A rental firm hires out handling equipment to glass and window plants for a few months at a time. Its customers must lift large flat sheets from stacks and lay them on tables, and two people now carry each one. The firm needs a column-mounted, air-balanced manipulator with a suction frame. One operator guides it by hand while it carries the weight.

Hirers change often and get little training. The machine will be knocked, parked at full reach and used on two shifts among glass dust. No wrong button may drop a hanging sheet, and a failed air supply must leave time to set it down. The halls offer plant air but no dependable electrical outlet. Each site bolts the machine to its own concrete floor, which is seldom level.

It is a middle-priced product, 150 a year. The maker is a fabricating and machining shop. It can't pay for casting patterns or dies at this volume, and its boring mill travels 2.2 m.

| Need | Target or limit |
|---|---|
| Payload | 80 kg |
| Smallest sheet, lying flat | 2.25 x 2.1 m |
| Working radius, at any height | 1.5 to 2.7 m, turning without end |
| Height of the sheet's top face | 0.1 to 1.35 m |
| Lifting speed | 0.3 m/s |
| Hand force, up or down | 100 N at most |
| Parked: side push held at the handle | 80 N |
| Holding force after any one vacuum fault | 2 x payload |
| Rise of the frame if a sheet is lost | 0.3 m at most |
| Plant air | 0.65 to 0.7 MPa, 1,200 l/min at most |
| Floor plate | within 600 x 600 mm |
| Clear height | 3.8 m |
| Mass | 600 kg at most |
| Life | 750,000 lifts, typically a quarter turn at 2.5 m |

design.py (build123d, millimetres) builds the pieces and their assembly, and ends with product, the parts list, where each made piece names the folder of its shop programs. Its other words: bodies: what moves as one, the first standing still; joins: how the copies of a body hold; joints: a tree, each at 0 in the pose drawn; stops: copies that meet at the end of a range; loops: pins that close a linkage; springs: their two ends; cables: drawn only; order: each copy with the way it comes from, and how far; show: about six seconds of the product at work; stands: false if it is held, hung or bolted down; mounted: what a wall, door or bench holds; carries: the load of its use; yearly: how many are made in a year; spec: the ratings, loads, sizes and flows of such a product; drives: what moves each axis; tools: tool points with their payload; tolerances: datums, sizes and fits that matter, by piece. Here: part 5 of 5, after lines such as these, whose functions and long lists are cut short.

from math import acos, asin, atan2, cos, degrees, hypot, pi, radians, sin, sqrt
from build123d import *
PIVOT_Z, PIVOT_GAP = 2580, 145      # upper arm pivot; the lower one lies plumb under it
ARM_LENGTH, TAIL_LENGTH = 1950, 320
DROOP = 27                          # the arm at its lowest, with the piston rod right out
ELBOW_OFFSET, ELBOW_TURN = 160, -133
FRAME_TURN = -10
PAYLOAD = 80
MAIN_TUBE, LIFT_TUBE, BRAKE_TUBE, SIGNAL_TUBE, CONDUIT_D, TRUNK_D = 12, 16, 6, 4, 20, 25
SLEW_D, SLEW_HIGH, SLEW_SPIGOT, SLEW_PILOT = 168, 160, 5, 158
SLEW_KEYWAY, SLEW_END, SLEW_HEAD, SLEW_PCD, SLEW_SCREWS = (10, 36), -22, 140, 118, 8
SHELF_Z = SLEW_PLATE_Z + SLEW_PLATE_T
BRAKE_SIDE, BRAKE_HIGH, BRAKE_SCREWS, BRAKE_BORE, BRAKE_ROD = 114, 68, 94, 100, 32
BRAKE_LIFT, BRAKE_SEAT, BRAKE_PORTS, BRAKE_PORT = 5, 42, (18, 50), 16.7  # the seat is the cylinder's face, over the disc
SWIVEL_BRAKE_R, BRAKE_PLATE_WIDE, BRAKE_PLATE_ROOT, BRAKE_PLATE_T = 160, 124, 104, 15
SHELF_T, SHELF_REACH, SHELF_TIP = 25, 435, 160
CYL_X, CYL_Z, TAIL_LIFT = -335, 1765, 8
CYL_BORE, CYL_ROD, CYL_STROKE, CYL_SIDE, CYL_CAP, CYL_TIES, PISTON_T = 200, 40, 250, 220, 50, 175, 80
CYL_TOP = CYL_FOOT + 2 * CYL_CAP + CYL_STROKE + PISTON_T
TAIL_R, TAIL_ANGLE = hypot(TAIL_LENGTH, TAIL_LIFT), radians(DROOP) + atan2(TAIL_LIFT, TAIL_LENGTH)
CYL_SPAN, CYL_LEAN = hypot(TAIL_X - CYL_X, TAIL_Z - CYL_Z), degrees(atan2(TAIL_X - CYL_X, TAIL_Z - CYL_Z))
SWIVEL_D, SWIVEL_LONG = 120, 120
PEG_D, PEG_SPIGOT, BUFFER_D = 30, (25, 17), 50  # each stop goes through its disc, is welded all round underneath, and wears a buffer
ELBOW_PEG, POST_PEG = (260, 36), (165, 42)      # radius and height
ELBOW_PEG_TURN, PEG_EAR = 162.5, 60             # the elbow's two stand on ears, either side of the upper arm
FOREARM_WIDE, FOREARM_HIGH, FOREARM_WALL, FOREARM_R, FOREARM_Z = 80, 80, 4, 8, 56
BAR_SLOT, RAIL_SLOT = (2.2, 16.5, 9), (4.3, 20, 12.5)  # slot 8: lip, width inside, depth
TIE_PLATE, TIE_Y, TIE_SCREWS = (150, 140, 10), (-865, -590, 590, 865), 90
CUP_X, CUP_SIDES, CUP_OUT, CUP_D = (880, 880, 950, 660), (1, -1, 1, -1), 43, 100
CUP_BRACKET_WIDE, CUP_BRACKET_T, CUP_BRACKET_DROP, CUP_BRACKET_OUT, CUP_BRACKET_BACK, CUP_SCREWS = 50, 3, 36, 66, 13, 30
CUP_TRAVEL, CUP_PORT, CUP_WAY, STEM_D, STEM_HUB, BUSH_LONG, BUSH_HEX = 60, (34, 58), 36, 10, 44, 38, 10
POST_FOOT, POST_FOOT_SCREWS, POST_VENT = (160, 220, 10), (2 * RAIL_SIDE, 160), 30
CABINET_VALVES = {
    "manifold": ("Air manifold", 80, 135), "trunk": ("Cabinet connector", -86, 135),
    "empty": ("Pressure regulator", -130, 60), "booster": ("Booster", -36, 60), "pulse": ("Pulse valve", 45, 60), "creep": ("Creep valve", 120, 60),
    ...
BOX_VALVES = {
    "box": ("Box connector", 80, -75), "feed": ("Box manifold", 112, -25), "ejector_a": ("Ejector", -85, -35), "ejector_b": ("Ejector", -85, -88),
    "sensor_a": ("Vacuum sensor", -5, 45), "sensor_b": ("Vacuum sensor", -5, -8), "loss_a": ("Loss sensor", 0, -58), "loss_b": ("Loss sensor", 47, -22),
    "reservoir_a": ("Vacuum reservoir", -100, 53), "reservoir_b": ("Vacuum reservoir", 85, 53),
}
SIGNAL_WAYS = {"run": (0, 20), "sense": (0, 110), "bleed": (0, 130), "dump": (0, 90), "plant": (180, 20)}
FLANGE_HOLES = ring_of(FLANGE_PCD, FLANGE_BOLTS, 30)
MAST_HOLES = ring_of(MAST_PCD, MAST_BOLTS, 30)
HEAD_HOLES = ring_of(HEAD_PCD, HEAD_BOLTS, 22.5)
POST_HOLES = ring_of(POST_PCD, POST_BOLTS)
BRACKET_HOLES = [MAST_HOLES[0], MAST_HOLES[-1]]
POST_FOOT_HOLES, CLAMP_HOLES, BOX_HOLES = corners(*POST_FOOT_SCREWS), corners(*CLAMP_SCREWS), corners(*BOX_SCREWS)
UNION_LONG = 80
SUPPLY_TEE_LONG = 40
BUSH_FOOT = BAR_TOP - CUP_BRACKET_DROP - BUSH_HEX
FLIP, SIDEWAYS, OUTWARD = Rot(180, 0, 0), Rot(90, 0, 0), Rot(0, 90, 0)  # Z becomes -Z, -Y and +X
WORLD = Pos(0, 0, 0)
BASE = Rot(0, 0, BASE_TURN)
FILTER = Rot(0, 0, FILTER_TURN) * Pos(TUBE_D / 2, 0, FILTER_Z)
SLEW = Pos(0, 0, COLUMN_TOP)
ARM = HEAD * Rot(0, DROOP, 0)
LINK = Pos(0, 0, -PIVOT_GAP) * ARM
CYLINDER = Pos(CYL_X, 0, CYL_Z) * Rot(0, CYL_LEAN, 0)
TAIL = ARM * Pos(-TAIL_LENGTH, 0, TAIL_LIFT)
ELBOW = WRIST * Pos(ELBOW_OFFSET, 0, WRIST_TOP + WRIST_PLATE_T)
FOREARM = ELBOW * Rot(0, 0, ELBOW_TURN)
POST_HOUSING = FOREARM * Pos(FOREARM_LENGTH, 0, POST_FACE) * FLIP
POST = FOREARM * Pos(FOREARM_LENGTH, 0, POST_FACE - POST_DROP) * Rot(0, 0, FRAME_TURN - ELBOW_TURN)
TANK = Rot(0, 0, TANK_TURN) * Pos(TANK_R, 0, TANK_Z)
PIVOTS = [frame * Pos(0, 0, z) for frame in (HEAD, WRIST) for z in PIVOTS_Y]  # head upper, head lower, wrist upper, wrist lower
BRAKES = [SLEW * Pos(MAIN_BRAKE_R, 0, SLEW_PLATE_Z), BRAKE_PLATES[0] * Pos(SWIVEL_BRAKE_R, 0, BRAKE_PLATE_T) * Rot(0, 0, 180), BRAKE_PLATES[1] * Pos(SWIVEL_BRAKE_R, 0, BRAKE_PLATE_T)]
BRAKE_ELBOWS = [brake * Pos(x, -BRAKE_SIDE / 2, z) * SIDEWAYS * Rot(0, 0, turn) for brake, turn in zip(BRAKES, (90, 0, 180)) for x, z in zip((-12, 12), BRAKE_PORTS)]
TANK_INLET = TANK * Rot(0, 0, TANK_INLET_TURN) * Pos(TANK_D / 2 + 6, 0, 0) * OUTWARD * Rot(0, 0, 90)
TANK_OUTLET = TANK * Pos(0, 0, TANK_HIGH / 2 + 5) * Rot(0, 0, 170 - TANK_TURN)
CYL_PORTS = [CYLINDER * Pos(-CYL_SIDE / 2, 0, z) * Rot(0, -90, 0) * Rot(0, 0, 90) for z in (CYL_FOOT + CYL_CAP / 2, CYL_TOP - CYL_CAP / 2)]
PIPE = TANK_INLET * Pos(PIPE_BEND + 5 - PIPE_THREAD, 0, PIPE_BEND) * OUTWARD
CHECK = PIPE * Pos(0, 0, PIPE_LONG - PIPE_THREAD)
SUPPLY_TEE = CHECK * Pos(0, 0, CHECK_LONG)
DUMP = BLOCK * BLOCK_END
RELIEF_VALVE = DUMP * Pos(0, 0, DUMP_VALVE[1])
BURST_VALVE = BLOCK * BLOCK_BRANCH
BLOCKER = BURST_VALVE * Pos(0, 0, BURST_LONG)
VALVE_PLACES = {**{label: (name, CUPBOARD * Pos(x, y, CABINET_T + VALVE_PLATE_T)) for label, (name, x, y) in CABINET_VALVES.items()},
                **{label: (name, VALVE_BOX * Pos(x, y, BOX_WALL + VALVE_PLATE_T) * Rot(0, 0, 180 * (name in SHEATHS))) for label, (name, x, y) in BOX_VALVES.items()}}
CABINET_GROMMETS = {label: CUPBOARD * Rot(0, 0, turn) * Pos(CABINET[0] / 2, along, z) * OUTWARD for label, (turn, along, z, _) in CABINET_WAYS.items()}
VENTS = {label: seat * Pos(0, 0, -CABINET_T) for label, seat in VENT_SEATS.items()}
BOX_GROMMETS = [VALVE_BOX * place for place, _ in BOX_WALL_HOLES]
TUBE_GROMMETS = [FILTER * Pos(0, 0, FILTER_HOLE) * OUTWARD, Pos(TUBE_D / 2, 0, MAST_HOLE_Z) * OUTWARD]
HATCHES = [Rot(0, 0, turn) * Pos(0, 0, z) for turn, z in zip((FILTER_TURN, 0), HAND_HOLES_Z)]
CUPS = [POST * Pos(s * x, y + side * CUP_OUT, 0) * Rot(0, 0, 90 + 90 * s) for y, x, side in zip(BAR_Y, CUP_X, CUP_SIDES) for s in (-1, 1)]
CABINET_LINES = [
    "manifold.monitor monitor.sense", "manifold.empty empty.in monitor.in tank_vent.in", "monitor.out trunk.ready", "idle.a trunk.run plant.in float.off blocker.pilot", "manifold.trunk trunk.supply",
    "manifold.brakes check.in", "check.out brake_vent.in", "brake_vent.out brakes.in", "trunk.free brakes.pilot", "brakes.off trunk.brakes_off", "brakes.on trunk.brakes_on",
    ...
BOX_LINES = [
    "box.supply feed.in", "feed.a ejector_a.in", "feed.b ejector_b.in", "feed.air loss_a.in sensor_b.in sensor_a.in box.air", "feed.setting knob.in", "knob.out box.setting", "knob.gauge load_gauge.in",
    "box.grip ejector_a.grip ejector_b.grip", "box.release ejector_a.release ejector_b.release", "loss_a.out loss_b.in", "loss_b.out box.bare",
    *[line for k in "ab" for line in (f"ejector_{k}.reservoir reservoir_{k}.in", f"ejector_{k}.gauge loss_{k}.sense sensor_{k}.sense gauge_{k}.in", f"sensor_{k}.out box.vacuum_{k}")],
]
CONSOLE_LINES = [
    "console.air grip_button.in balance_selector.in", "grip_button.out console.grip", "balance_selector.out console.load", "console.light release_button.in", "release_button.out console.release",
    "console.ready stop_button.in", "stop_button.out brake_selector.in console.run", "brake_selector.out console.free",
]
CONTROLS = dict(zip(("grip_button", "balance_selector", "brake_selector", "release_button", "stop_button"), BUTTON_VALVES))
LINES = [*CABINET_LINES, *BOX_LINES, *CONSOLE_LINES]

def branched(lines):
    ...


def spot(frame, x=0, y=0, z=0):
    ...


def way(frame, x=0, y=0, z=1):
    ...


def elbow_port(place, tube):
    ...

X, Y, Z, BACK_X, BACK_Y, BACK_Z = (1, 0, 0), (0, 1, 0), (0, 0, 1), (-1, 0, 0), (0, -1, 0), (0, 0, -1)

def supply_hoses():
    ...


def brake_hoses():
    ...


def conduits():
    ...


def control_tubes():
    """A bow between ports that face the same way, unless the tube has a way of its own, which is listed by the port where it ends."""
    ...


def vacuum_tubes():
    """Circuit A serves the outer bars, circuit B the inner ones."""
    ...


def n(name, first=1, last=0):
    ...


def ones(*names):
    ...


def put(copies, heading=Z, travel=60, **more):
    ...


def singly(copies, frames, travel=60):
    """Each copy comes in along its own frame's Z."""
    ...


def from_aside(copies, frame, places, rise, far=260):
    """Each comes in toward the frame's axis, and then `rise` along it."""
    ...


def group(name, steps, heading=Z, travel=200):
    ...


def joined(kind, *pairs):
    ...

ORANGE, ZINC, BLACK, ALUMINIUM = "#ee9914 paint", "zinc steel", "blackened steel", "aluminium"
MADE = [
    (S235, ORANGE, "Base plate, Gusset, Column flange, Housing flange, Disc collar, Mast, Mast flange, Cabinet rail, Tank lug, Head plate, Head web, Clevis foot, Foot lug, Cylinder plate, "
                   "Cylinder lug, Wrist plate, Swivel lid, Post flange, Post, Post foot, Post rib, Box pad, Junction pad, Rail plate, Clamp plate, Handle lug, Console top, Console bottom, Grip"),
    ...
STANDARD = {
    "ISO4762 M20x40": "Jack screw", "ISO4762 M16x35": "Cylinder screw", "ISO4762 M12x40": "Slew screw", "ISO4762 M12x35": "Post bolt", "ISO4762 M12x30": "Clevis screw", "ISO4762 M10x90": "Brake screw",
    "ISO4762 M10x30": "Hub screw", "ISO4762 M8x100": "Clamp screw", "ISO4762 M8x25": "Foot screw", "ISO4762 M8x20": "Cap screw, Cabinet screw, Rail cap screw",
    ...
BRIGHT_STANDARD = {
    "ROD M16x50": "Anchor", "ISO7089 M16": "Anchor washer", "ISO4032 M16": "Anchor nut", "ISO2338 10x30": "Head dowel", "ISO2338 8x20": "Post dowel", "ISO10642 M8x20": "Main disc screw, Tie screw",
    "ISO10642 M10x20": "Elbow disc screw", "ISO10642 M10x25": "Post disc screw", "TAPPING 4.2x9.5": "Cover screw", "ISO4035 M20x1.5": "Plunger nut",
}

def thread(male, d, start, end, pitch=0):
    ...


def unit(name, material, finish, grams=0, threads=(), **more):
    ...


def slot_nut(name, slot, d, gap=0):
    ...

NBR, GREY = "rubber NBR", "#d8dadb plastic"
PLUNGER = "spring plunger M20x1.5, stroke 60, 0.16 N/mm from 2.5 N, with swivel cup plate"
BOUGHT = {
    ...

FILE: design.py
    "Tie nut": slot_nut("slot 8 nut strip, 2 x M8 at 90", RAIL_SLOT, 8, TIE_SCREWS), "Foot nut": slot_nut("slot 8 nut strip, 2 x M8 at 160", RAIL_SLOT, 8, POST_FOOT_SCREWS[1]),
    "Rail nut": slot_nut("slot 8 nut M8", RAIL_SLOT, 8), "Bar nut": slot_nut("slot 8 nut M6", BAR_SLOT, 6), "Cup nut": slot_nut("slot 8 nut strip, 2 x M6 at 30", BAR_SLOT, 6, CUP_SCREWS),
    "Plunger guide": unit(PLUNGER, "brass", "nickel", 90, [thread(True, 20, BUSH_HEX, BUSH_LONG, 1.5)]), "Plunger": unit(PLUNGER, "steel", "steel", 260), "Plunger spring": unit(PLUNGER, "spring steel", "steel", 10),
    "Suction cup": unit("flat suction cup 100", NBR, "black rubber"),
    "Tube clip": unit("tube clip for slot 8", "PA6", "white plastic"), "Tee": unit("push-in tee for 8 mm tube", "PBT", "white plastic"),
    "Brake tee": unit("push-in tee for 8 mm tube, branch 6", "PBT", "white plastic"),
}


def pivot_bearings(ring, *pivots):
    return [copy for k in pivots for copy in n(f"Pivot bearing {ring}", 2 * k - 1, 2 * k)]


def pivot_pins(first):
    """What is fast to the cheeks at two pivots."""
    return [*n("Pivot pin", first, first + 1), *n("Bearing sleeve", first, first + 1), *pivot_bearings("inner", first, first + 1), *n("Pivot cap", 2 * first - 1, 2 * first + 2),
            *n("Cap shim", 2 * first - 1, 2 * first + 2), *n("Cap screw", 8 * first - 7, 8 * first + 8)]


def brake_parts(k):
    return [f"Brake cylinder-{k}", f"Shoe guide-{k}", f"Shoe bush-{k}", *n("Brake screw", 4 * k - 3, 4 * k), *n("Brake nut", 4 * k - 3, 4 * k), *n("Brake elbow", 2 * k - 1, 2 * k)]


def swivel_outside(k):
    return [f"Swivel housing-{k}", f"Swivel seal-{k}", f"Swivel lid-{k}", *n("Swivel bearing cup", 2 * k - 1, 2 * k), *n("Lid screw", 3 * k - 2, 3 * k)]


def swivel_inside(k):
    return [f"Swivel spindle-{k}", f"Swivel tab washer-{k}", f"Swivel locknut-{k}", *n("Swivel bearing cone", 2 * k - 1, 2 * k)]


KINDS = [kind for kind, _ in VALVE_PLACES.values()]
COPY_OF = {**{label: f"{kind}-{KINDS[:k + 1].count(kind)}" for k, (label, kind) in enumerate(zip(VALVE_PLACES, KINDS))},
           **dict(zip(CONTROLS, [*n("Button valve", 1, 4), "Stop valve-1"])), **dict(zip(VENTS, [*n("Vent valve", 1, 2), "Brake vent valve-1"]))}
BRANCH_OF = {name: f"Plug-in Y-{k}" for k, name in enumerate(branched(LINES), 1)}
CABINET_VALVE_COPIES, BOX_VALVE_COPIES = ([COPY_OF[label] for label in labels] for labels in (CABINET_VALVES, BOX_VALVES))
CABINET_BRANCHES, BOX_BRANCHES, CONSOLE_BRANCHES = ([BRANCH_OF[name] for name in branched(lines)] for lines in (CABINET_LINES, BOX_LINES, CONSOLE_LINES))
CABINET_VALVE_SCREWS, BOX_VALVE_SCREWS = n("Valve screw", 1, 2 * len(CABINET_VALVES)), n("Valve screw", 2 * len(CABINET_VALVES) + 1, 2 * len(VALVE_PLACES))
CABINET_GROMMET_COPIES = ["Cabinet grommet-1", *n("Brake grommet", 1, 2), "Lift grommet-1", "Cabinet conduit grommet-1", *n("Signal grommet", 1, len(SIGNAL_WAYS))]
VENT_COPIES, VENT_KNOB_COPIES = [COPY_OF[label] for label in VENTS], n("Vent knob", 1, len(VENTS))
GAUGE_COPIES, POST_TIE_COPIES = ["Load gauge-1", *n("Vacuum gauge", 1, 2)], ones("Upper post tie", "Lower post tie")
FRAME_COPIES = [*ones("Centre rail"), *n("Side rail", 1, 2), *n("Rail cap", 1, 2), *n("Rail cap screw", 1, 2), *n("Tie plate", 1, 4), *n("Tie nut", 1, 12), *n("Tie screw", 1, 24), *n("Foot nut", 1, 2),
                *n("Foot screw", 1, 4), *n("Foot washer", 1, 4), *n("Crossbar", 1, 4), *n("Cup nut", 1, 16), *n("Cup screw", 1, 32),
                *[c for name in ("Bar cap", "Bar angle", "Rail nut", "Rail screw", "Bar nut", "Bar screw", "Cup bracket", "Plunger guide", "Plunger nut", "Plunger spring", "Tube clip") for c in n(name, 1, 8)]]
BODIES = {
    "column": ones("Base plate"),
    "head": [*ones("Slew spindle", "Slew plate", "Grease ring", "Slew tab washer", "Slew locknut", "Union rotor", "Spindle fitting", "Shelf", "Mast", "Mast flange", "Brake bracket", "Head plate", "Head web",
                   "Air tank", "Tank elbow", "Pipe elbow", "Pipe nipple", "Check valve", "Supply tee", "Cabinet", "Valve plate", "Cabinet cover", "Clevis foot"), "Tube grommet-1", "Hatch-2", *n("Hatch screw", 3, 4),
             *n("Slew screw", 1, 8), *n("Mast nut", 1, 6),
             *[c for name in ("Slew bearing cone", "Cabinet rail", "Tank lug", "Bracket bolt", "Head cheek", "Head dowel", "Foot lug", "Foot bush") for c in n(name, 1, 2)],
             *[c for name in ("Mast bolt", "Tank screw", "Cabinet screw", "Cover screw", "Clevis screw") for c in n(name, 1, 4)],
             *n("Head bolt", 1, 8), *n("Head nut", 1, 8), *CABINET_VALVE_COPIES, *CABINET_VALVE_SCREWS, *CABINET_BRANCHES, *CABINET_GROMMET_COPIES, *VENT_COPIES, *VENT_KNOB_COPIES, *pivot_pins(1), *brake_parts(1)],
    "arm": [*ones("Upper arm", "Tail pin", "Tail shim", "Tail circlip"), *n("Tail plate", 1, 2), *n("Eye spacer", 1, 2), "Pivot boss-1", "Pivot boss-3", *pivot_bearings("outer", 1, 3), *n("Arm pad", 1, 2)],
    "link": ["Lower link-1", *n("Link doubler", 1, 2), *n("Link grommet", 1, 2), "Pivot boss-2", "Pivot boss-4", *pivot_bearings("outer", 2, 4), "Link pad-1"],
    "barrel": [*ones("Lift cylinder", "Cylinder plate", "Silencer", "Cylinder elbow", "Port pipe", "Port block", "Dump valve", "Dump relief", "Burst valve", "Blocking valve", "Foot pin", "Foot shim", "Foot circlip"),
               *n("Cylinder lug", 1, 2), *n("Cylinder screw", 1, 4)],
    "rod": ones("Piston rod", "Rod nut", "Rod end"),
    "wrist": [*n("Wrist cheek", 1, 2), *ones("Wrist plate", "Elbow disc"), *n("Elbow stop", 1, 2), *n("Elbow buffer", 1, 2), *n("Elbow disc screw", 1, 4), *pivot_pins(3), *swivel_outside(1),
              *n("Wrist pad", 1, 2), *ones("Wrist sole", "Lid pad")],
    "forearm": [*ones("Forearm", "Elbow hub"), *n("Slot grommet", 1, 2), *n("Hub screw", 1, 6), "Swivel lid-3", *n("Lid screw", 7, 9), *n("Brake plate", 1, 2), *n("Brake rib", 1, 4),
                *swivel_inside(1), *swivel_outside(2), *brake_parts(2), *brake_parts(3), *n("Brake tee", 1, 2)],
    "post": [*ones("Post", "Post disc", "Post stop", "Post buffer", "Post dowel", "Post flange", "Post foot", "Box pad", "Junction pad", "Conduit junction", "Valve box", "Box plate", "Valve box lid", "Load regulator", "Regulator knob", "Box conduit grommet",
                   "Lower rail", "Upper rail", "Console", "Console top", "Console bottom", "Console cover", "Stop button", "Console connector", "Connector nut"), *swivel_inside(2), *n("Post disc screw", 1, 6),
             *[c for name in ("Post rib", "Junction screw", "Box grommet", "Rail plate", "Clamp plate", "Handle lug", "Grip", "Console screw", "Console nut", "Button", "Selector") for c in n(name, 1, 2)],
             *[c for name in ("Post bolt", "Post nut", "Box screw", "Box lid screw", "Cable tie") for c in n(name, 1, 4)],
             *n("Clamp screw", 1, 8), *n("Button valve", 1, 4), "Stop valve-1", *BOX_VALVE_COPIES, *BOX_VALVE_SCREWS, *BOX_BRANCHES, *CONSOLE_BRANCHES, *GAUGE_COPIES, *POST_TIE_COPIES, *n("Tee", 1, 6), *FRAME_COPIES],
    **{f"shoe {k}": [f"Brake piston-{k}", f"Brake shoe-{k}", f"Brake lining-{k}"] for k in (1, 2, 3)},
    **{f"cup {k}": [f"Plunger-{k}", f"Suction cup-{k}"] for k in range(1, 9)},
}

# All welds are MAG, but for the projection-welded nuts of console and post disc.
# The fillet under the column's flange is 8 wide and runs 16 down the tube; its toe and the toes round the gussets' tips are ground smooth
JOINS = [
    *joined("weld", ("Base plate-1", ["Column-1", *n("Gusset", 1, 4)]), ("Column-1", ["Column flange-1", *n("Gusset", 1, 4)]), ("Slew housing-1", ones("Housing flange", "Disc collar")),
            ("Mast-1", [*ones("Shelf", "Mast flange"), *n("Cabinet rail", 1, 2), *n("Tank lug", 1, 2)]), ("Head plate-1", [*n("Head cheek", 1, 2), "Head web-1"]),
            *[(c, ["Head web-1"]) for c in n("Head cheek", 1, 2)], ("Clevis foot-1", n("Foot lug", 1, 2)), ("Cylinder plate-1", n("Cylinder lug", 1, 2)),
            ("Upper arm-1", ["Pivot boss-1", "Pivot boss-3", *n("Tail plate", 1, 2)]), ("Pivot boss-1", n("Tail plate", 1, 2)), ("Lower link-1", ["Pivot boss-2", "Pivot boss-4", *n("Link doubler", 1, 2)]),
            ("Wrist plate-1", [*n("Wrist cheek", 1, 2), "Swivel housing-1"]), ("Swivel housing-1", n("Wrist cheek", 1, 2)),
            ("Elbow hub-1", ones("Forearm", "Brake plate")), ("Swivel housing-2", ["Forearm-1", "Brake plate-2"]), ("Post-1", ones("Post flange", "Post foot", "Box pad", "Junction pad")),
            *[(c, n("Brake rib", 1, 2)) for c in ones("Elbow hub", "Brake plate")], *[(c, n("Brake rib", 3, 4)) for c in ("Swivel housing-2", "Brake plate-2")],
            ("Elbow disc-1", n("Elbow stop", 1, 2)), ("Post disc-1", ["Post stop-1", *n("Post nut", 1, 4)]), *[(c, n("Post rib", 1, 2)) for c in ones("Post", "Post foot")],
            *[(carrier, [f"Shoe guide-{k}"]) for k, carrier in enumerate(["Brake bracket-1", *n("Brake plate", 1, 2)], 1)],
            ("Lower rail-1", ones("Rail plate", "Handle lug")), ("Upper rail-1", ["Rail plate-2", "Handle lug-2"]),
            ("Console-1", n("Console nut", 1, 2)), ("Console bottom-1", ["Console-1", "Handle lug-1", *n("Grip", 1, 2)]), ("Console top-1", ["Console-1", "Handle lug-2", *n("Grip", 1, 2)])),
    *joined("press", ("Slew housing-1", [*n("Slew bearing cup", 1, 2), "Slew seal-1"]), ("Slew spindle-1", ones("Slew bearing cone")), ("Mast flange-1", n("Head dowel", 1, 2)),
            *[(f"Swivel housing-{k}", [*n("Swivel bearing cup", 2 * k - 1, 2 * k), f"Swivel seal-{k}"]) for k in (1, 2)], *[(f"Swivel spindle-{k}", n("Swivel bearing cone", 2 * k - 1)) for k in (1, 2)],
            *[(f"Pivot boss-{k}", pivot_bearings("outer", k)) for k in (1, 2, 3, 4)], *[(f"Foot lug-{k}", [f"Foot bush-{k}"]) for k in (1, 2)],
            *[(f"Shoe guide-{k}", [f"Shoe bush-{k}"]) for k in (1, 2, 3)], *[(f"Elbow stop-{k}", [f"Elbow buffer-{k}"]) for k in (1, 2)], ("Post stop-1", ones("Post buffer")), ("Post disc-1", ones("Post dowel")),
            *[(COPY_OF[name.split(".")[0]], [branch]) for name, branch in BRANCH_OF.items()],
            *[(f"Crossbar-{k}", [*n("Bar cap", 2 * k - 1, 2 * k), *n("Tube clip", 2 * k - 1, 2 * k)]) for k in (1, 2, 3, 4)], *[(f"Plunger-{k}", [f"Suction cup-{k}"]) for k in range(1, 9)]),
    *joined("glue", *[(f"Brake shoe-{k}", [f"Brake lining-{k}"]) for k in (1, 2, 3)],
            *[(f"Wrist cheek-{k}", [f"Wrist pad-{k}", "Wrist sole-1"]) for k in (1, 2)], *[(f"Wrist pad-{k}", ["Wrist sole-1"]) for k in (1, 2)],
            ("Swivel lid-1", ones("Lid pad")), ("Upper arm-1", n("Arm pad", 1, 2)), ("Lower link-1", ones("Link pad"))),
    *joined("snap", ("Foot pin-1", ones("Foot circlip")), ("Tail pin-1", ones("Tail circlip")), ("Column-1", ["Column grommet-1"]), ("Mast-1", ["Tube grommet-1"]),
            ("Cabinet-1", CABINET_GROMMET_COPIES), ("Valve box-1", [*n("Box grommet", 1, 2), "Box conduit grommet-1"]), ("Valve box lid-1", GAUGE_COPIES),
            ("Lower link-1", n("Link grommet", 1, 2)), ("Forearm-1", n("Slot grommet", 1, 2))),
    *joined("tie", ("Upper rail-1", n("Cable tie", 1, 4)), ("Post-1", POST_TIE_COPIES)),
]


def bearing(name, k, heading, travel, rings=("cup", "cone")):
    return put([f"{name} {ring}-{k}" for ring in rings], heading, travel)


def fit_swivel(k, up):
    """Bearings, seal and spindle go into a housing whose face looks along `up`."""
    down = [-v for v in up]
    return [bearing("Swivel bearing", 2 * k - 1, up, 60), put([f"Swivel seal-{k}"], up), put([f"Swivel spindle-{k}"], up, 160), bearing("Swivel bearing", 2 * k, down, 90),
            put([f"Swivel tab washer-{k}"], down, 80), put([f"Swivel locknut-{k}"], down, 80), put([f"Swivel lid-{k}"], down), put(n("Lid screw", 3 * k - 2, 3 * k), down)]


def fit_bearings(*pivots):
    rings = ("outer", "inner")
    return [step for k in pivots for step in (bearing("Pivot bearing", 2 * k, Y, 40, rings), put([f"Bearing sleeve-{k}"], BACK_Y, 110), bearing("Pivot bearing", 2 * k - 1, BACK_Y, 40, rings))]


def fit_pin(k):
    return [put([f"Pivot pin-{k}"], BACK_Y, 180), *[put([f"{name}-{2 * k - near}"], heading) for name in ("Cap shim", "Pivot cap") for near, heading in ((1, BACK_Y), (0, Y))],
            put(n("Cap screw", 8 * k - 7, 8 * k - 4), BACK_Y), put(n("Cap screw", 8 * k - 3, 8 * k), Y)]


def fit_brake(k):
    """Each brake goes on its carrier before there is a disc under it."""
    bench = [put([f"Brake cylinder-{k}", f"Brake piston-{k}"]), put([f"Brake shoe-{k}"], BACK_Z), put([f"Brake lining-{k}"], BACK_Z), put(n("Brake elbow", 2 * k - 1, 2 * k), way(BRAKE_ELBOWS[2 * k - 1]))]
    return [put([f"Shoe bush-{k}"]), *group(f"brake {k}", bench, Z, 60), put(n("Brake screw", 4 * k - 3, 4 * k), Z, 100), put(n("Brake nut", 4 * k - 3, 4 * k), BACK_Z, 40)]


POST_X, POST_Y, POST_BACK_X, POST_BACK_Y = way(POST, *X), way(POST, *Y), way(POST, *BACK_X), way(POST, *BACK_Y)


def frame_steps():
    steps = [put(ones("Centre rail")), put(["Side rail-1"], POST_BACK_X), put(["Side rail-2"], POST_X), put(n("Foot nut", 1, 2), POST_BACK_Y, 1150)]
    for first, heading in ((4, POST_BACK_Y), (1, POST_BACK_Y), (7, POST_Y), (10, POST_Y)):
        steps.append(put(n("Tie nut", first, first + 2), heading, 520))
    for first, heading in ((3, POST_BACK_Y), (1, POST_BACK_Y), (5, POST_Y), (7, POST_Y)):
        steps.append(put(n("Rail nut", first, first + 1), heading, 700))
    steps += [put(n("Tie plate", 1, 4)), put(n("Tie screw", 1, 24)), put(["Rail cap-1"], POST_BACK_Y), put(["Rail cap screw-1"], POST_BACK_Y), put(["Rail cap-2"], POST_Y), put(["Rail cap screw-2"], POST_Y)]
    steps.append(put(n("Crossbar", 1, 4), BACK_Z))
    for first, heading in ((1, POST_BACK_X), (2, POST_X)):
        def side(name):
            return [f"{name}-{k}" for k in range(first, 9, 2)]
        steps += [put(side("Bar nut"), heading, 1080), put([c for k in range(first, 9, 2) for c in n("Cup nut", 2 * k - 1, 2 * k)], heading, 540), put(side("Bar angle")),
                  put(side("Rail screw"), heading, 30), put(side("Bar screw")), put(side("Bar cap"), heading)]
    steps.append(put(n("Cup bracket", 1, 8), Z, 80))
    steps.append(put([c for k in range(8) for c in n("Cup screw", 4 * k + 1, 4 * k + 2)]))
    for sign, heading in ((1, POST_Y), (-1, POST_BACK_Y)):
        steps.append(put([c for k in range(8) if CUP_SIDES[k // 2] == sign for c in n("Cup screw", 4 * k + 3, 4 * k + 4)], heading, 30))
    steps += [put([f"Plunger guide-{k}", f"Plunger-{k}", f"Plunger spring-{k}"], BACK_Z, 90) for k in range(1, 9)]
    return [*steps, put(n("Plunger nut", 1, 8), Z, 80), put(n("Suction cup", 1, 8), BACK_Z, 20), put(n("Tube clip", 1, 8))]


ORDER = [
    put(ones("Base plate")), put(ones("Column")), *singly(n("Gusset", 1, 4), [BASE * Rot(0, 0, a) * OUTWARD for a in (45, 135, 225, 315)]), put(ones("Column flange")),
    put(n("Jack screw", 1, 8)), put(n("Anchor", 1, 8)), put(n("Anchor washer", 1, 8)), put(n("Anchor nut", 1, 8)),
    put(["Column grommet-1"], way(TUBE_GROMMETS[0])), put(ones("Filter regulator"), way(FILTER, *X)), put(n("Filter screw", 1, 2), way(FILTER, *X)),
    *group("slew unit", [
        put(ones("Slew housing")), put(ones("Disc collar"), Z, 80), put(ones("Housing flange"), BACK_Z), put(ones("Grease nipple"), way(FILTER, *X)),
        put(n("Column bolt", 1, 6), Z, 210), put(ones("Main disc")), put(n("Main disc screw", 1, 6)), bearing("Slew bearing", 1, Z, 70), put(ones("Slew seal")),
        *group("spindle", [
            put(ones("Slew spindle")), put(ones("Slew plate"), BACK_Z, 230), put(n("Slew screw", 1, 8)), put(ones("Spindle fitting")),
            *group("mast", [put(ones("Shelf")), put(ones("Mast")), put(ones("Mast flange")), put(n("Cabinet rail", 1, 2), Y), put(n("Tank lug", 1, 2), way(TANK, *X)),
                            put(["Tube grommet-1"], X), put(n("Head dowel", 1, 2))], Z, 70),
            *group("slew brake", [put(ones("Brake bracket")), put(["Shoe guide-1"], BACK_Z), *fit_brake(1)], X, 200),
            *from_aside(n("Mast bolt", 1, 4) + n("Bracket bolt", 1, 2), WORLD, [(x, 0) if abs(x) > 1 else (0, y) for x, y in MAST_HOLES[1:-1] + BRACKET_HOLES], 125),
            put(n("Mast nut", 1, 6), BACK_Z, 220)], Z, 220),
        bearing("Slew bearing", 2, BACK_Z, 80), put(ones("Grease ring"), BACK_Z), put(ones("Slew tab washer"), BACK_Z), put(ones("Slew locknut"), BACK_Z), put(ones("Union rotor", "Union body"), BACK_Z)], Z, 130),
    *from_aside(n("Column nut", 1, 6), BASE, FLANGE_HOLES, -40),
    put(["Hatch-1"], way(HATCHES[0], *X)), put(n("Hatch screw", 1, 2), way(HATCHES[0], *X)),
    put(["Hatch-2"], X, 30), put(n("Hatch screw", 3, 4), X, 20),
    *group("fork", [put(ones("Head plate")), put(["Head cheek-1"]), put(ones("Head web")), put(["Head cheek-2"], Y)], Z, 40),
    put(n("Head bolt", 1, 8)), *from_aside(n("Head nut", 1, 8), WORLD, HEAD_HOLES, -21),
    *group("clevis", [put(ones("Clevis foot")), put(n("Foot lug", 1, 2)), put(["Foot bush-1"], BACK_Y, 30), put(["Foot bush-2"], Y, 30)]), put(n("Clevis screw", 1, 4)),
    put(ones("Air tank"), way(TANK, *X)), put(n("Tank screw", 1, 4), way(TANK, *Y), 25), *singly(ones("Tank elbow", "Pipe elbow", "Pipe nipple", "Check valve", "Supply tee"), [TANK_OUTLET, TANK_INLET, PIPE, CHECK, SUPPLY_TEE], 20),
    *group("cabinet", [put(ones("Cabinet")), *singly(CABINET_GROMMET_COPIES, CABINET_GROMMETS.values(), 20), put(ones("Valve plate"), Y, 200), put(CABINET_VALVE_COPIES, Y, 200),
                       put(CABINET_VALVE_SCREWS, Y, 200), put(CABINET_BRANCHES, Y, 200), put(VENT_COPIES, Y, 80), put(VENT_KNOB_COPIES, X, 20)], Y),
    put(n("Cabinet screw", 1, 4), BACK_Y, 25), put(ones("Cabinet cover"), Y), put(n("Cover screw", 1, 2), BACK_X, 15), put(n("Cover screw", 3, 4), X, 15),

    *group("link", [put(ones("Lower link")), put(["Pivot boss-2"], way(LINK, *BACK_X)), put(["Pivot boss-4"], way(LINK, *X)), put(n("Link doubler", 1, 2), BACK_Y, 20), *fit_bearings(2, 4),
                    put(n("Link grommet", 1, 2), BACK_Y, 20)], X, 200), *fit_pin(2),
    *group("arm", [put(ones("Upper arm")), put(["Pivot boss-1"], way(ARM, *BACK_X)), put(["Pivot boss-3"], way(ARM, *X)), put(["Tail plate-1"], BACK_Y), put(["Tail plate-2"], Y), *fit_bearings(1, 3)], way(ARM, *X), 560), *fit_pin(1),
    *group("wrist", [put(["Swivel housing-1"]), put(ones("Wrist plate")), put(["Wrist cheek-1"], BACK_Y), put(["Wrist cheek-2"], Y),
                     *group("elbow disc", [put(ones("Elbow disc")), put(n("Elbow stop", 1, 2)), put(n("Elbow buffer", 1, 2))]), put(n("Elbow disc screw", 1, 4)), *fit_swivel(1, Z)], X, 250), *fit_pin(3), *fit_pin(4),
    *group("cylinder", [put(ones("Cylinder plate")), put(n("Cylinder lug", 1, 2), way(CYLINDER, *BACK_Z)), put(ones("Lift cylinder", "Piston rod"), way(CYLINDER)), put(n("Cylinder screw", 1, 4), way(CYLINDER, *BACK_Z)),
                        put(ones("Silencer", "Cylinder elbow"), way(CYL_PORTS[0])), put(ones("Port pipe"), Y, 30), put(ones("Port block"), Y, 30),
                        *singly(ones("Dump valve", "Dump relief", "Burst valve", "Blocking valve"), [DUMP, RELIEF_VALVE, BURST_VALVE, BLOCKER], 30),
                        put(ones("Rod nut"), way(CYLINDER), 90), put(ones("Rod end"), way(CYLINDER), 80)], (-1, 0, 0.1), 250),
    put(ones("Foot pin"), BACK_Y, 120), put(ones("Foot shim"), Y, 15), put(ones("Foot circlip"), Y, 15),
    put(n("Eye spacer", 1, 2), way(ARM), 80), put(ones("Tail pin"), BACK_Y, 130), put(ones("Tail shim"), Y, 15), put(ones("Tail circlip"), Y, 15),
    *group("forearm", [put(ones("Forearm")), put(ones("Elbow hub"), way(FOREARM, *BACK_X)), put(["Swivel housing-2"], way(FOREARM, *X)), put(["Brake plate-1"], way(FOREARM, *BACK_X)), put(["Brake plate-2"], way(FOREARM, *X)),
                       put(n("Brake rib", 1, 4)), put(n("Shoe guide", 2, 3), BACK_Z), *fit_swivel(2, BACK_Z), *fit_brake(2), *fit_brake(3),
                       *group("post disc", [put(ones("Post disc")), put(n("Post nut", 1, 4)), put(ones("Post stop")), put(ones("Post dowel"), BACK_Z), put(ones("Post buffer"))], BACK_Z),
                       put(n("Post disc screw", 1, 6), BACK_Z), put(n("Slot grommet", 1, 2), way(FOREARM, *BACK_Y), 20)], Z, 60),
    put(n("Hub screw", 1, 6), Z, 110), put(["Swivel lid-3"]), put(n("Lid screw", 7, 9)),
    *group("post", [put(ones("Post")), put(ones("Post flange")), put(ones("Post foot"), BACK_Z), put(["Post rib-1"], POST_BACK_Y, 80), put(["Post rib-2"], POST_Y, 80),
                    put(ones("Box pad"), POST_X), put(ones("Junction pad"), POST_Y)], BACK_Z, 30),
    *from_aside(n("Post bolt", 1, 4), POST, POST_HOLES, -45),
    put(ones("Conduit junction"), POST_Y), put(n("Junction screw", 1, 2), POST_Y),
    *group("box", [put(ones("Valve box")), *singly(["Box conduit grommet-1", *n("Box grommet", 1, 2)], BOX_GROMMETS, 20), put(ones("Box plate"), POST_X, 170), put(BOX_VALVE_COPIES, POST_X, 170),
                   put(BOX_VALVE_SCREWS, POST_X, 170), put(BOX_BRANCHES, POST_X, 170)], POST_X, 100),
    put(n("Box screw", 1, 4), POST_X, 170), {"put": ones("Load regulator"), "path": [[0, 0, -15], [170 * v for v in POST_X]]}, put(ones("Regulator knob"), Z, 15),
    *group("box lid", [put(ones("Valve box lid")), put(GAUGE_COPIES, POST_X)], POST_X, 60), put(n("Box lid screw", 1, 4), POST_X),
    *group("handle", [put(ones("Console bottom")), put(ones("Console")), {"put": n("Console nut", 1, 2), "path": [[3 * v for v in POST_X], [0, 0, 130]]}, put(n("Grip", 1, 2)),
                      put(ones("Console top")), put(["Handle lug-1"], BACK_Z), put(["Handle lug-2"]),
                      put(ones("Lower rail", "Upper rail"), POST_BACK_X), put(n("Rail plate", 1, 2), POST_BACK_X),
                      put([COPY_OF[label] for label in CONTROLS], POST_BACK_X, 150), put(n("Button", 1, 2) + n("Selector", 1, 2)), put(ones("Stop button"), POST_X),
                      {"put": CONSOLE_BRANCHES, "path": [[0, 0, -10], [150 * v for v in POST_BACK_X]]},
                      *group("console cover", [put(ones("Console cover")), put(ones("Console connector"), POST_BACK_X), put(ones("Connector nut"), POST_X)], POST_BACK_X, 40), put(n("Console screw", 1, 2), POST_BACK_X)], POST_X, 300),
    put(n("Clamp plate", 1, 2), POST_BACK_X), put(n("Clamp screw", 1, 8), POST_BACK_X, 120),
    *group("frame", frame_steps(), POST_X, 1300), *from_aside(n("Foot washer", 1, 4), POST, POST_FOOT_HOLES, 10), *from_aside(n("Foot screw", 1, 4), POST, POST_FOOT_HOLES, 28),
    {"put": n("Cable tie", 1, 4) + POST_TIE_COPIES, "in_place": "tied"}, put(n("Tee", 1, 6), Z, 20), put(n("Brake tee", 1, 2), way(FOREARM, *BACK_Y)),
    put(["Wrist pad-1"], BACK_Y), put(["Wrist pad-2"], Y), put(ones("Wrist sole"), BACK_Z), put(ones("Lid pad"), BACK_Z),
    put(["Arm pad-1"], BACK_Y), put(["Arm pad-2"], Y), put(ones("Link pad"), way(LINK, *BACK_Z)),
]


def tail_opening(span):
    """Angle at the upper pivot between foot pin and tail pin, when these are `span` apart."""
    foot = hypot(CYL_X, PIVOT_Z - CYL_Z)
    return degrees(acos((TAIL_R ** 2 + foot ** 2 - span ** 2) / (2 * TAIL_R * foot)))


LIFT_RANGE = tail_opening(CYL_SPAN) - tail_opening(CYL_SPAN - CYL_STROKE)
ELBOW_SWING = ELBOW_PEG_TURN - degrees(asin((FOREARM_WIDE + BUFFER_D) / 2 / ELBOW_PEG[0]))
POST_SWING = 180 - degrees(asin((BRAKE_PLATE_WIDE + BUFFER_D) / 2 / POST_PEG[0]))
ELBOW_RANGE = [-ELBOW_SWING - ELBOW_TURN, ELBOW_SWING - ELBOW_TURN]
POST_RANGE = [-POST_SWING - FRAME_TURN + ELBOW_TURN, POST_SWING - FRAME_TURN + ELBOW_TURN]
WORKING, HIGHEST, BRAKING = 0.6, 0.7, 0.6  # MPa in the tank, at full flow and at rest; the brakes take it unreduced
LIFT_EFFICIENCY, BRAKE_EFFICIENCY = 0.98, 0.95
CYL_PULL = LIFT_EFFICIENCY * pi / 4 * (CYL_BORE ** 2 - CYL_ROD ** 2)
BRAKE_PUSH = round(BRAKE_EFFICIENCY * pi / 4 * BRAKE_BORE ** 2 * BRAKING)


def hinge(name, on, moves, frame, axis, **more):
    return {"name": name, "type": "hinge", "on": on, "moves": moves, "at": list(frame.position), "axis": list(axis), **more}


def slide(name, on, moves, frame, limits, **more):
    return {"name": name, "type": "slide", "on": on, "moves": moves, "at": list(frame.position), "axis": way(frame), "range": limits, **more}


BRAKE_NAMES = ("slew brake", "elbow brake", "post brake")
RELEASED = dict.fromkeys(BRAKE_NAMES, BRAKE_LIFT)

product = {
    "name": "Column-mounted pneumatic balancing manipulator with suction frame",
    "yearly": 150,
    "pieces": {
        **{name: {"folder": name.lower().replace(" ", "_"), "material": material, "finish": finish} for material, finish, names in MADE for name in names.split(", ")},
        **{name: {"bought": size, "finish": BLACK} for size, names in STANDARD.items() for name in names.split(", ")},
        **{name: {"bought": size, "finish": ZINC} for size, names in BRIGHT_STANDARD.items() for name in names.split(", ")},
        **BOUGHT,
    },
    "bodies": BODIES,
    "joins": JOINS,
    "joints": [
        hinge("slew", "column", "head", SLEW * Pos(0, 0, SLEW_HIGH / 2), Z, after={"slew brake": BRAKE_LIFT, "lift": DROOP}, holds_by=["Brake lining-1", "Main disc-1"]),
        hinge("lift", "head", "arm", PIVOTS[0], BACK_Y, range=[0, LIFT_RANGE]),
        hinge("link", "head", "link", PIVOTS[1], BACK_Y),
        hinge("wrist", "arm", "wrist", PIVOTS[2], BACK_Y),
        hinge("rock", "head", "barrel", CYLINDER, BACK_Y),
        slide("stroke", "barrel", "rod", CYLINDER * Pos(0, 0, CYL_TOP), [-CYL_STROKE, 0]),
        hinge("elbow", "wrist", "forearm", ELBOW * Pos(0, 0, -SWIVEL_LONG / 2), Z, range=ELBOW_RANGE, after={"elbow brake": BRAKE_LIFT, "lift": DROOP}, holds_by=["Brake lining-2", "Elbow disc-1"]),
        hinge("post", "forearm", "post", POST_HOUSING * Pos(0, 0, -SWIVEL_LONG / 2), Z, range=POST_RANGE, after={"post brake": BRAKE_LIFT, "elbow brake": BRAKE_LIFT, "lift": DROOP, "elbow": 60}, holds_by=["Brake lining-3", "Post disc-1"]),
        *[slide(name, on, f"shoe {k + 1}", BRAKES[k], [0, BRAKE_LIFT]) for k, (name, on) in enumerate(zip(BRAKE_NAMES, ("head", "forearm", "forearm")))],
        *[slide(f"cup {k + 1}", "post", f"cup {k + 1}", cup * Pos(0, 0, BUSH_FOOT), [0, CUP_TRAVEL]) for k, cup in enumerate(CUPS)],
    ],
    "loops": [{"between": ["link", "wrist"], "at": list(PIVOTS[3].position), "axis": list(Y)}, {"between": ["rod", "arm"], "at": list(TAIL.position), "axis": list(Y)}],
    # The lift ends in the cylinder's own cushions and bumpers, on the tail's whole lever
    "stops": [
        *[{"joint": "lift", "at": at, "between": ones("Piston rod", "Lift cylinder")} for at in (0, LIFT_RANGE)],
        *[{"joint": "elbow", "at": at, "between": ["Forearm-1", buffer]} for at, buffer in zip(ELBOW_RANGE, n("Elbow buffer", 1, 2))],
        *[{"joint": "post", "at": at, "between": ["Post buffer-1", "Brake plate-2"]} for at in POST_RANGE],
    ],
    "springs": [{"copy": f"Plunger spring-{k + 1}", "from": ["post", list(spot(cup, 0, 0, BUSH_FOOT))], "to": [f"cup {k + 1}", list(spot(cup, 0, 0, STEM_HUB))]} for k, cup in enumerate(CUPS)],
    # The lift's rating holds with the arm level. The cylinder only balances: the operator's hand sets the speed
    "drives": [
        {"joint": "lift", "by": ones("Lift cylinder", "Piston rod"), "rated": round(CYL_PULL * WORKING * TAIL_LENGTH / 1000), "peak": round(CYL_PULL * HIGHEST * TAIL_LENGTH / 1000), "speed": 12},
        *[{"joint": name, "by": [f"Brake cylinder-{k + 1}", f"Brake piston-{k + 1}"], "rated": BRAKE_PUSH, "peak": BRAKE_PUSH, "speed": 50} for k, name in enumerate(BRAKE_NAMES)],
    ],
    "tools": [{"on": "Centre rail-1", "at": list(POST.position), "payload_kg": PAYLOAD}],
    # The sheet hangs on the cups; its weight is taken at their brackets
    "carries": [{"on": n("Cup bracket", 1, 8), "newtons": round(PAYLOAD * 9.81)}],
    # The air rail, each signal and each valve's tubes are listed under "The air circuit". Each conduit is a sheathed bundle of tubes, drawn as one cable
    "cables": [*supply_hoses(), *brake_hoses(), *conduits(), *control_tubes(), *vacuum_tubes()],
    # Dowel holes are reamed through both weldments while these are bolted together; each pair is marked, and stays a pair
    "tolerances": {"together": [["Mast flange", "Head plate"], ["Post disc", "Post flange"]]},
    "order": ORDER,
    "show": [
        {"move": RELEASED, "seconds": 0.3},
        {"move": {"lift": 30}, "seconds": 1.3},
        {"move": {"elbow": 60, "post": -45, "slew": -25}, "seconds": 1.5},
        {"move": {"slew": 70, "lift": 40, "elbow": 115, "post": -95}, "seconds": 1.8},
        {"move": {"lift": 6}, "seconds": 1.2},
        {"move": dict.fromkeys(BRAKE_NAMES, 0), "seconds": 0.2},
    ],
    "spec": {
        "grams": 430000,
        "flows": [
            {"of": "air", "bar": round(10 * HIGHEST), "in": list(spot(SLEW, 0, 0, SLEW_END - UNION_LONG + 4)), "out": list(spot(SLEW, 0, 0, SHELF_Z + SHELF_T + 20)), "bore": 7},
            {"of": "air", "bar": round(10 * HIGHEST), "in": list(spot(SUPPLY_TEE, 0, 0, SUPPLY_TEE_LONG - 4)), "out": list(spot(elbow_port(TANK_OUTLET, MAIN_TUBE), 0, 0, -4)), "bore": 6},
        ],
    },
    "stands": False,
    "mounted": ["Base plate-1", *n("Anchor", 1, 8)],
}
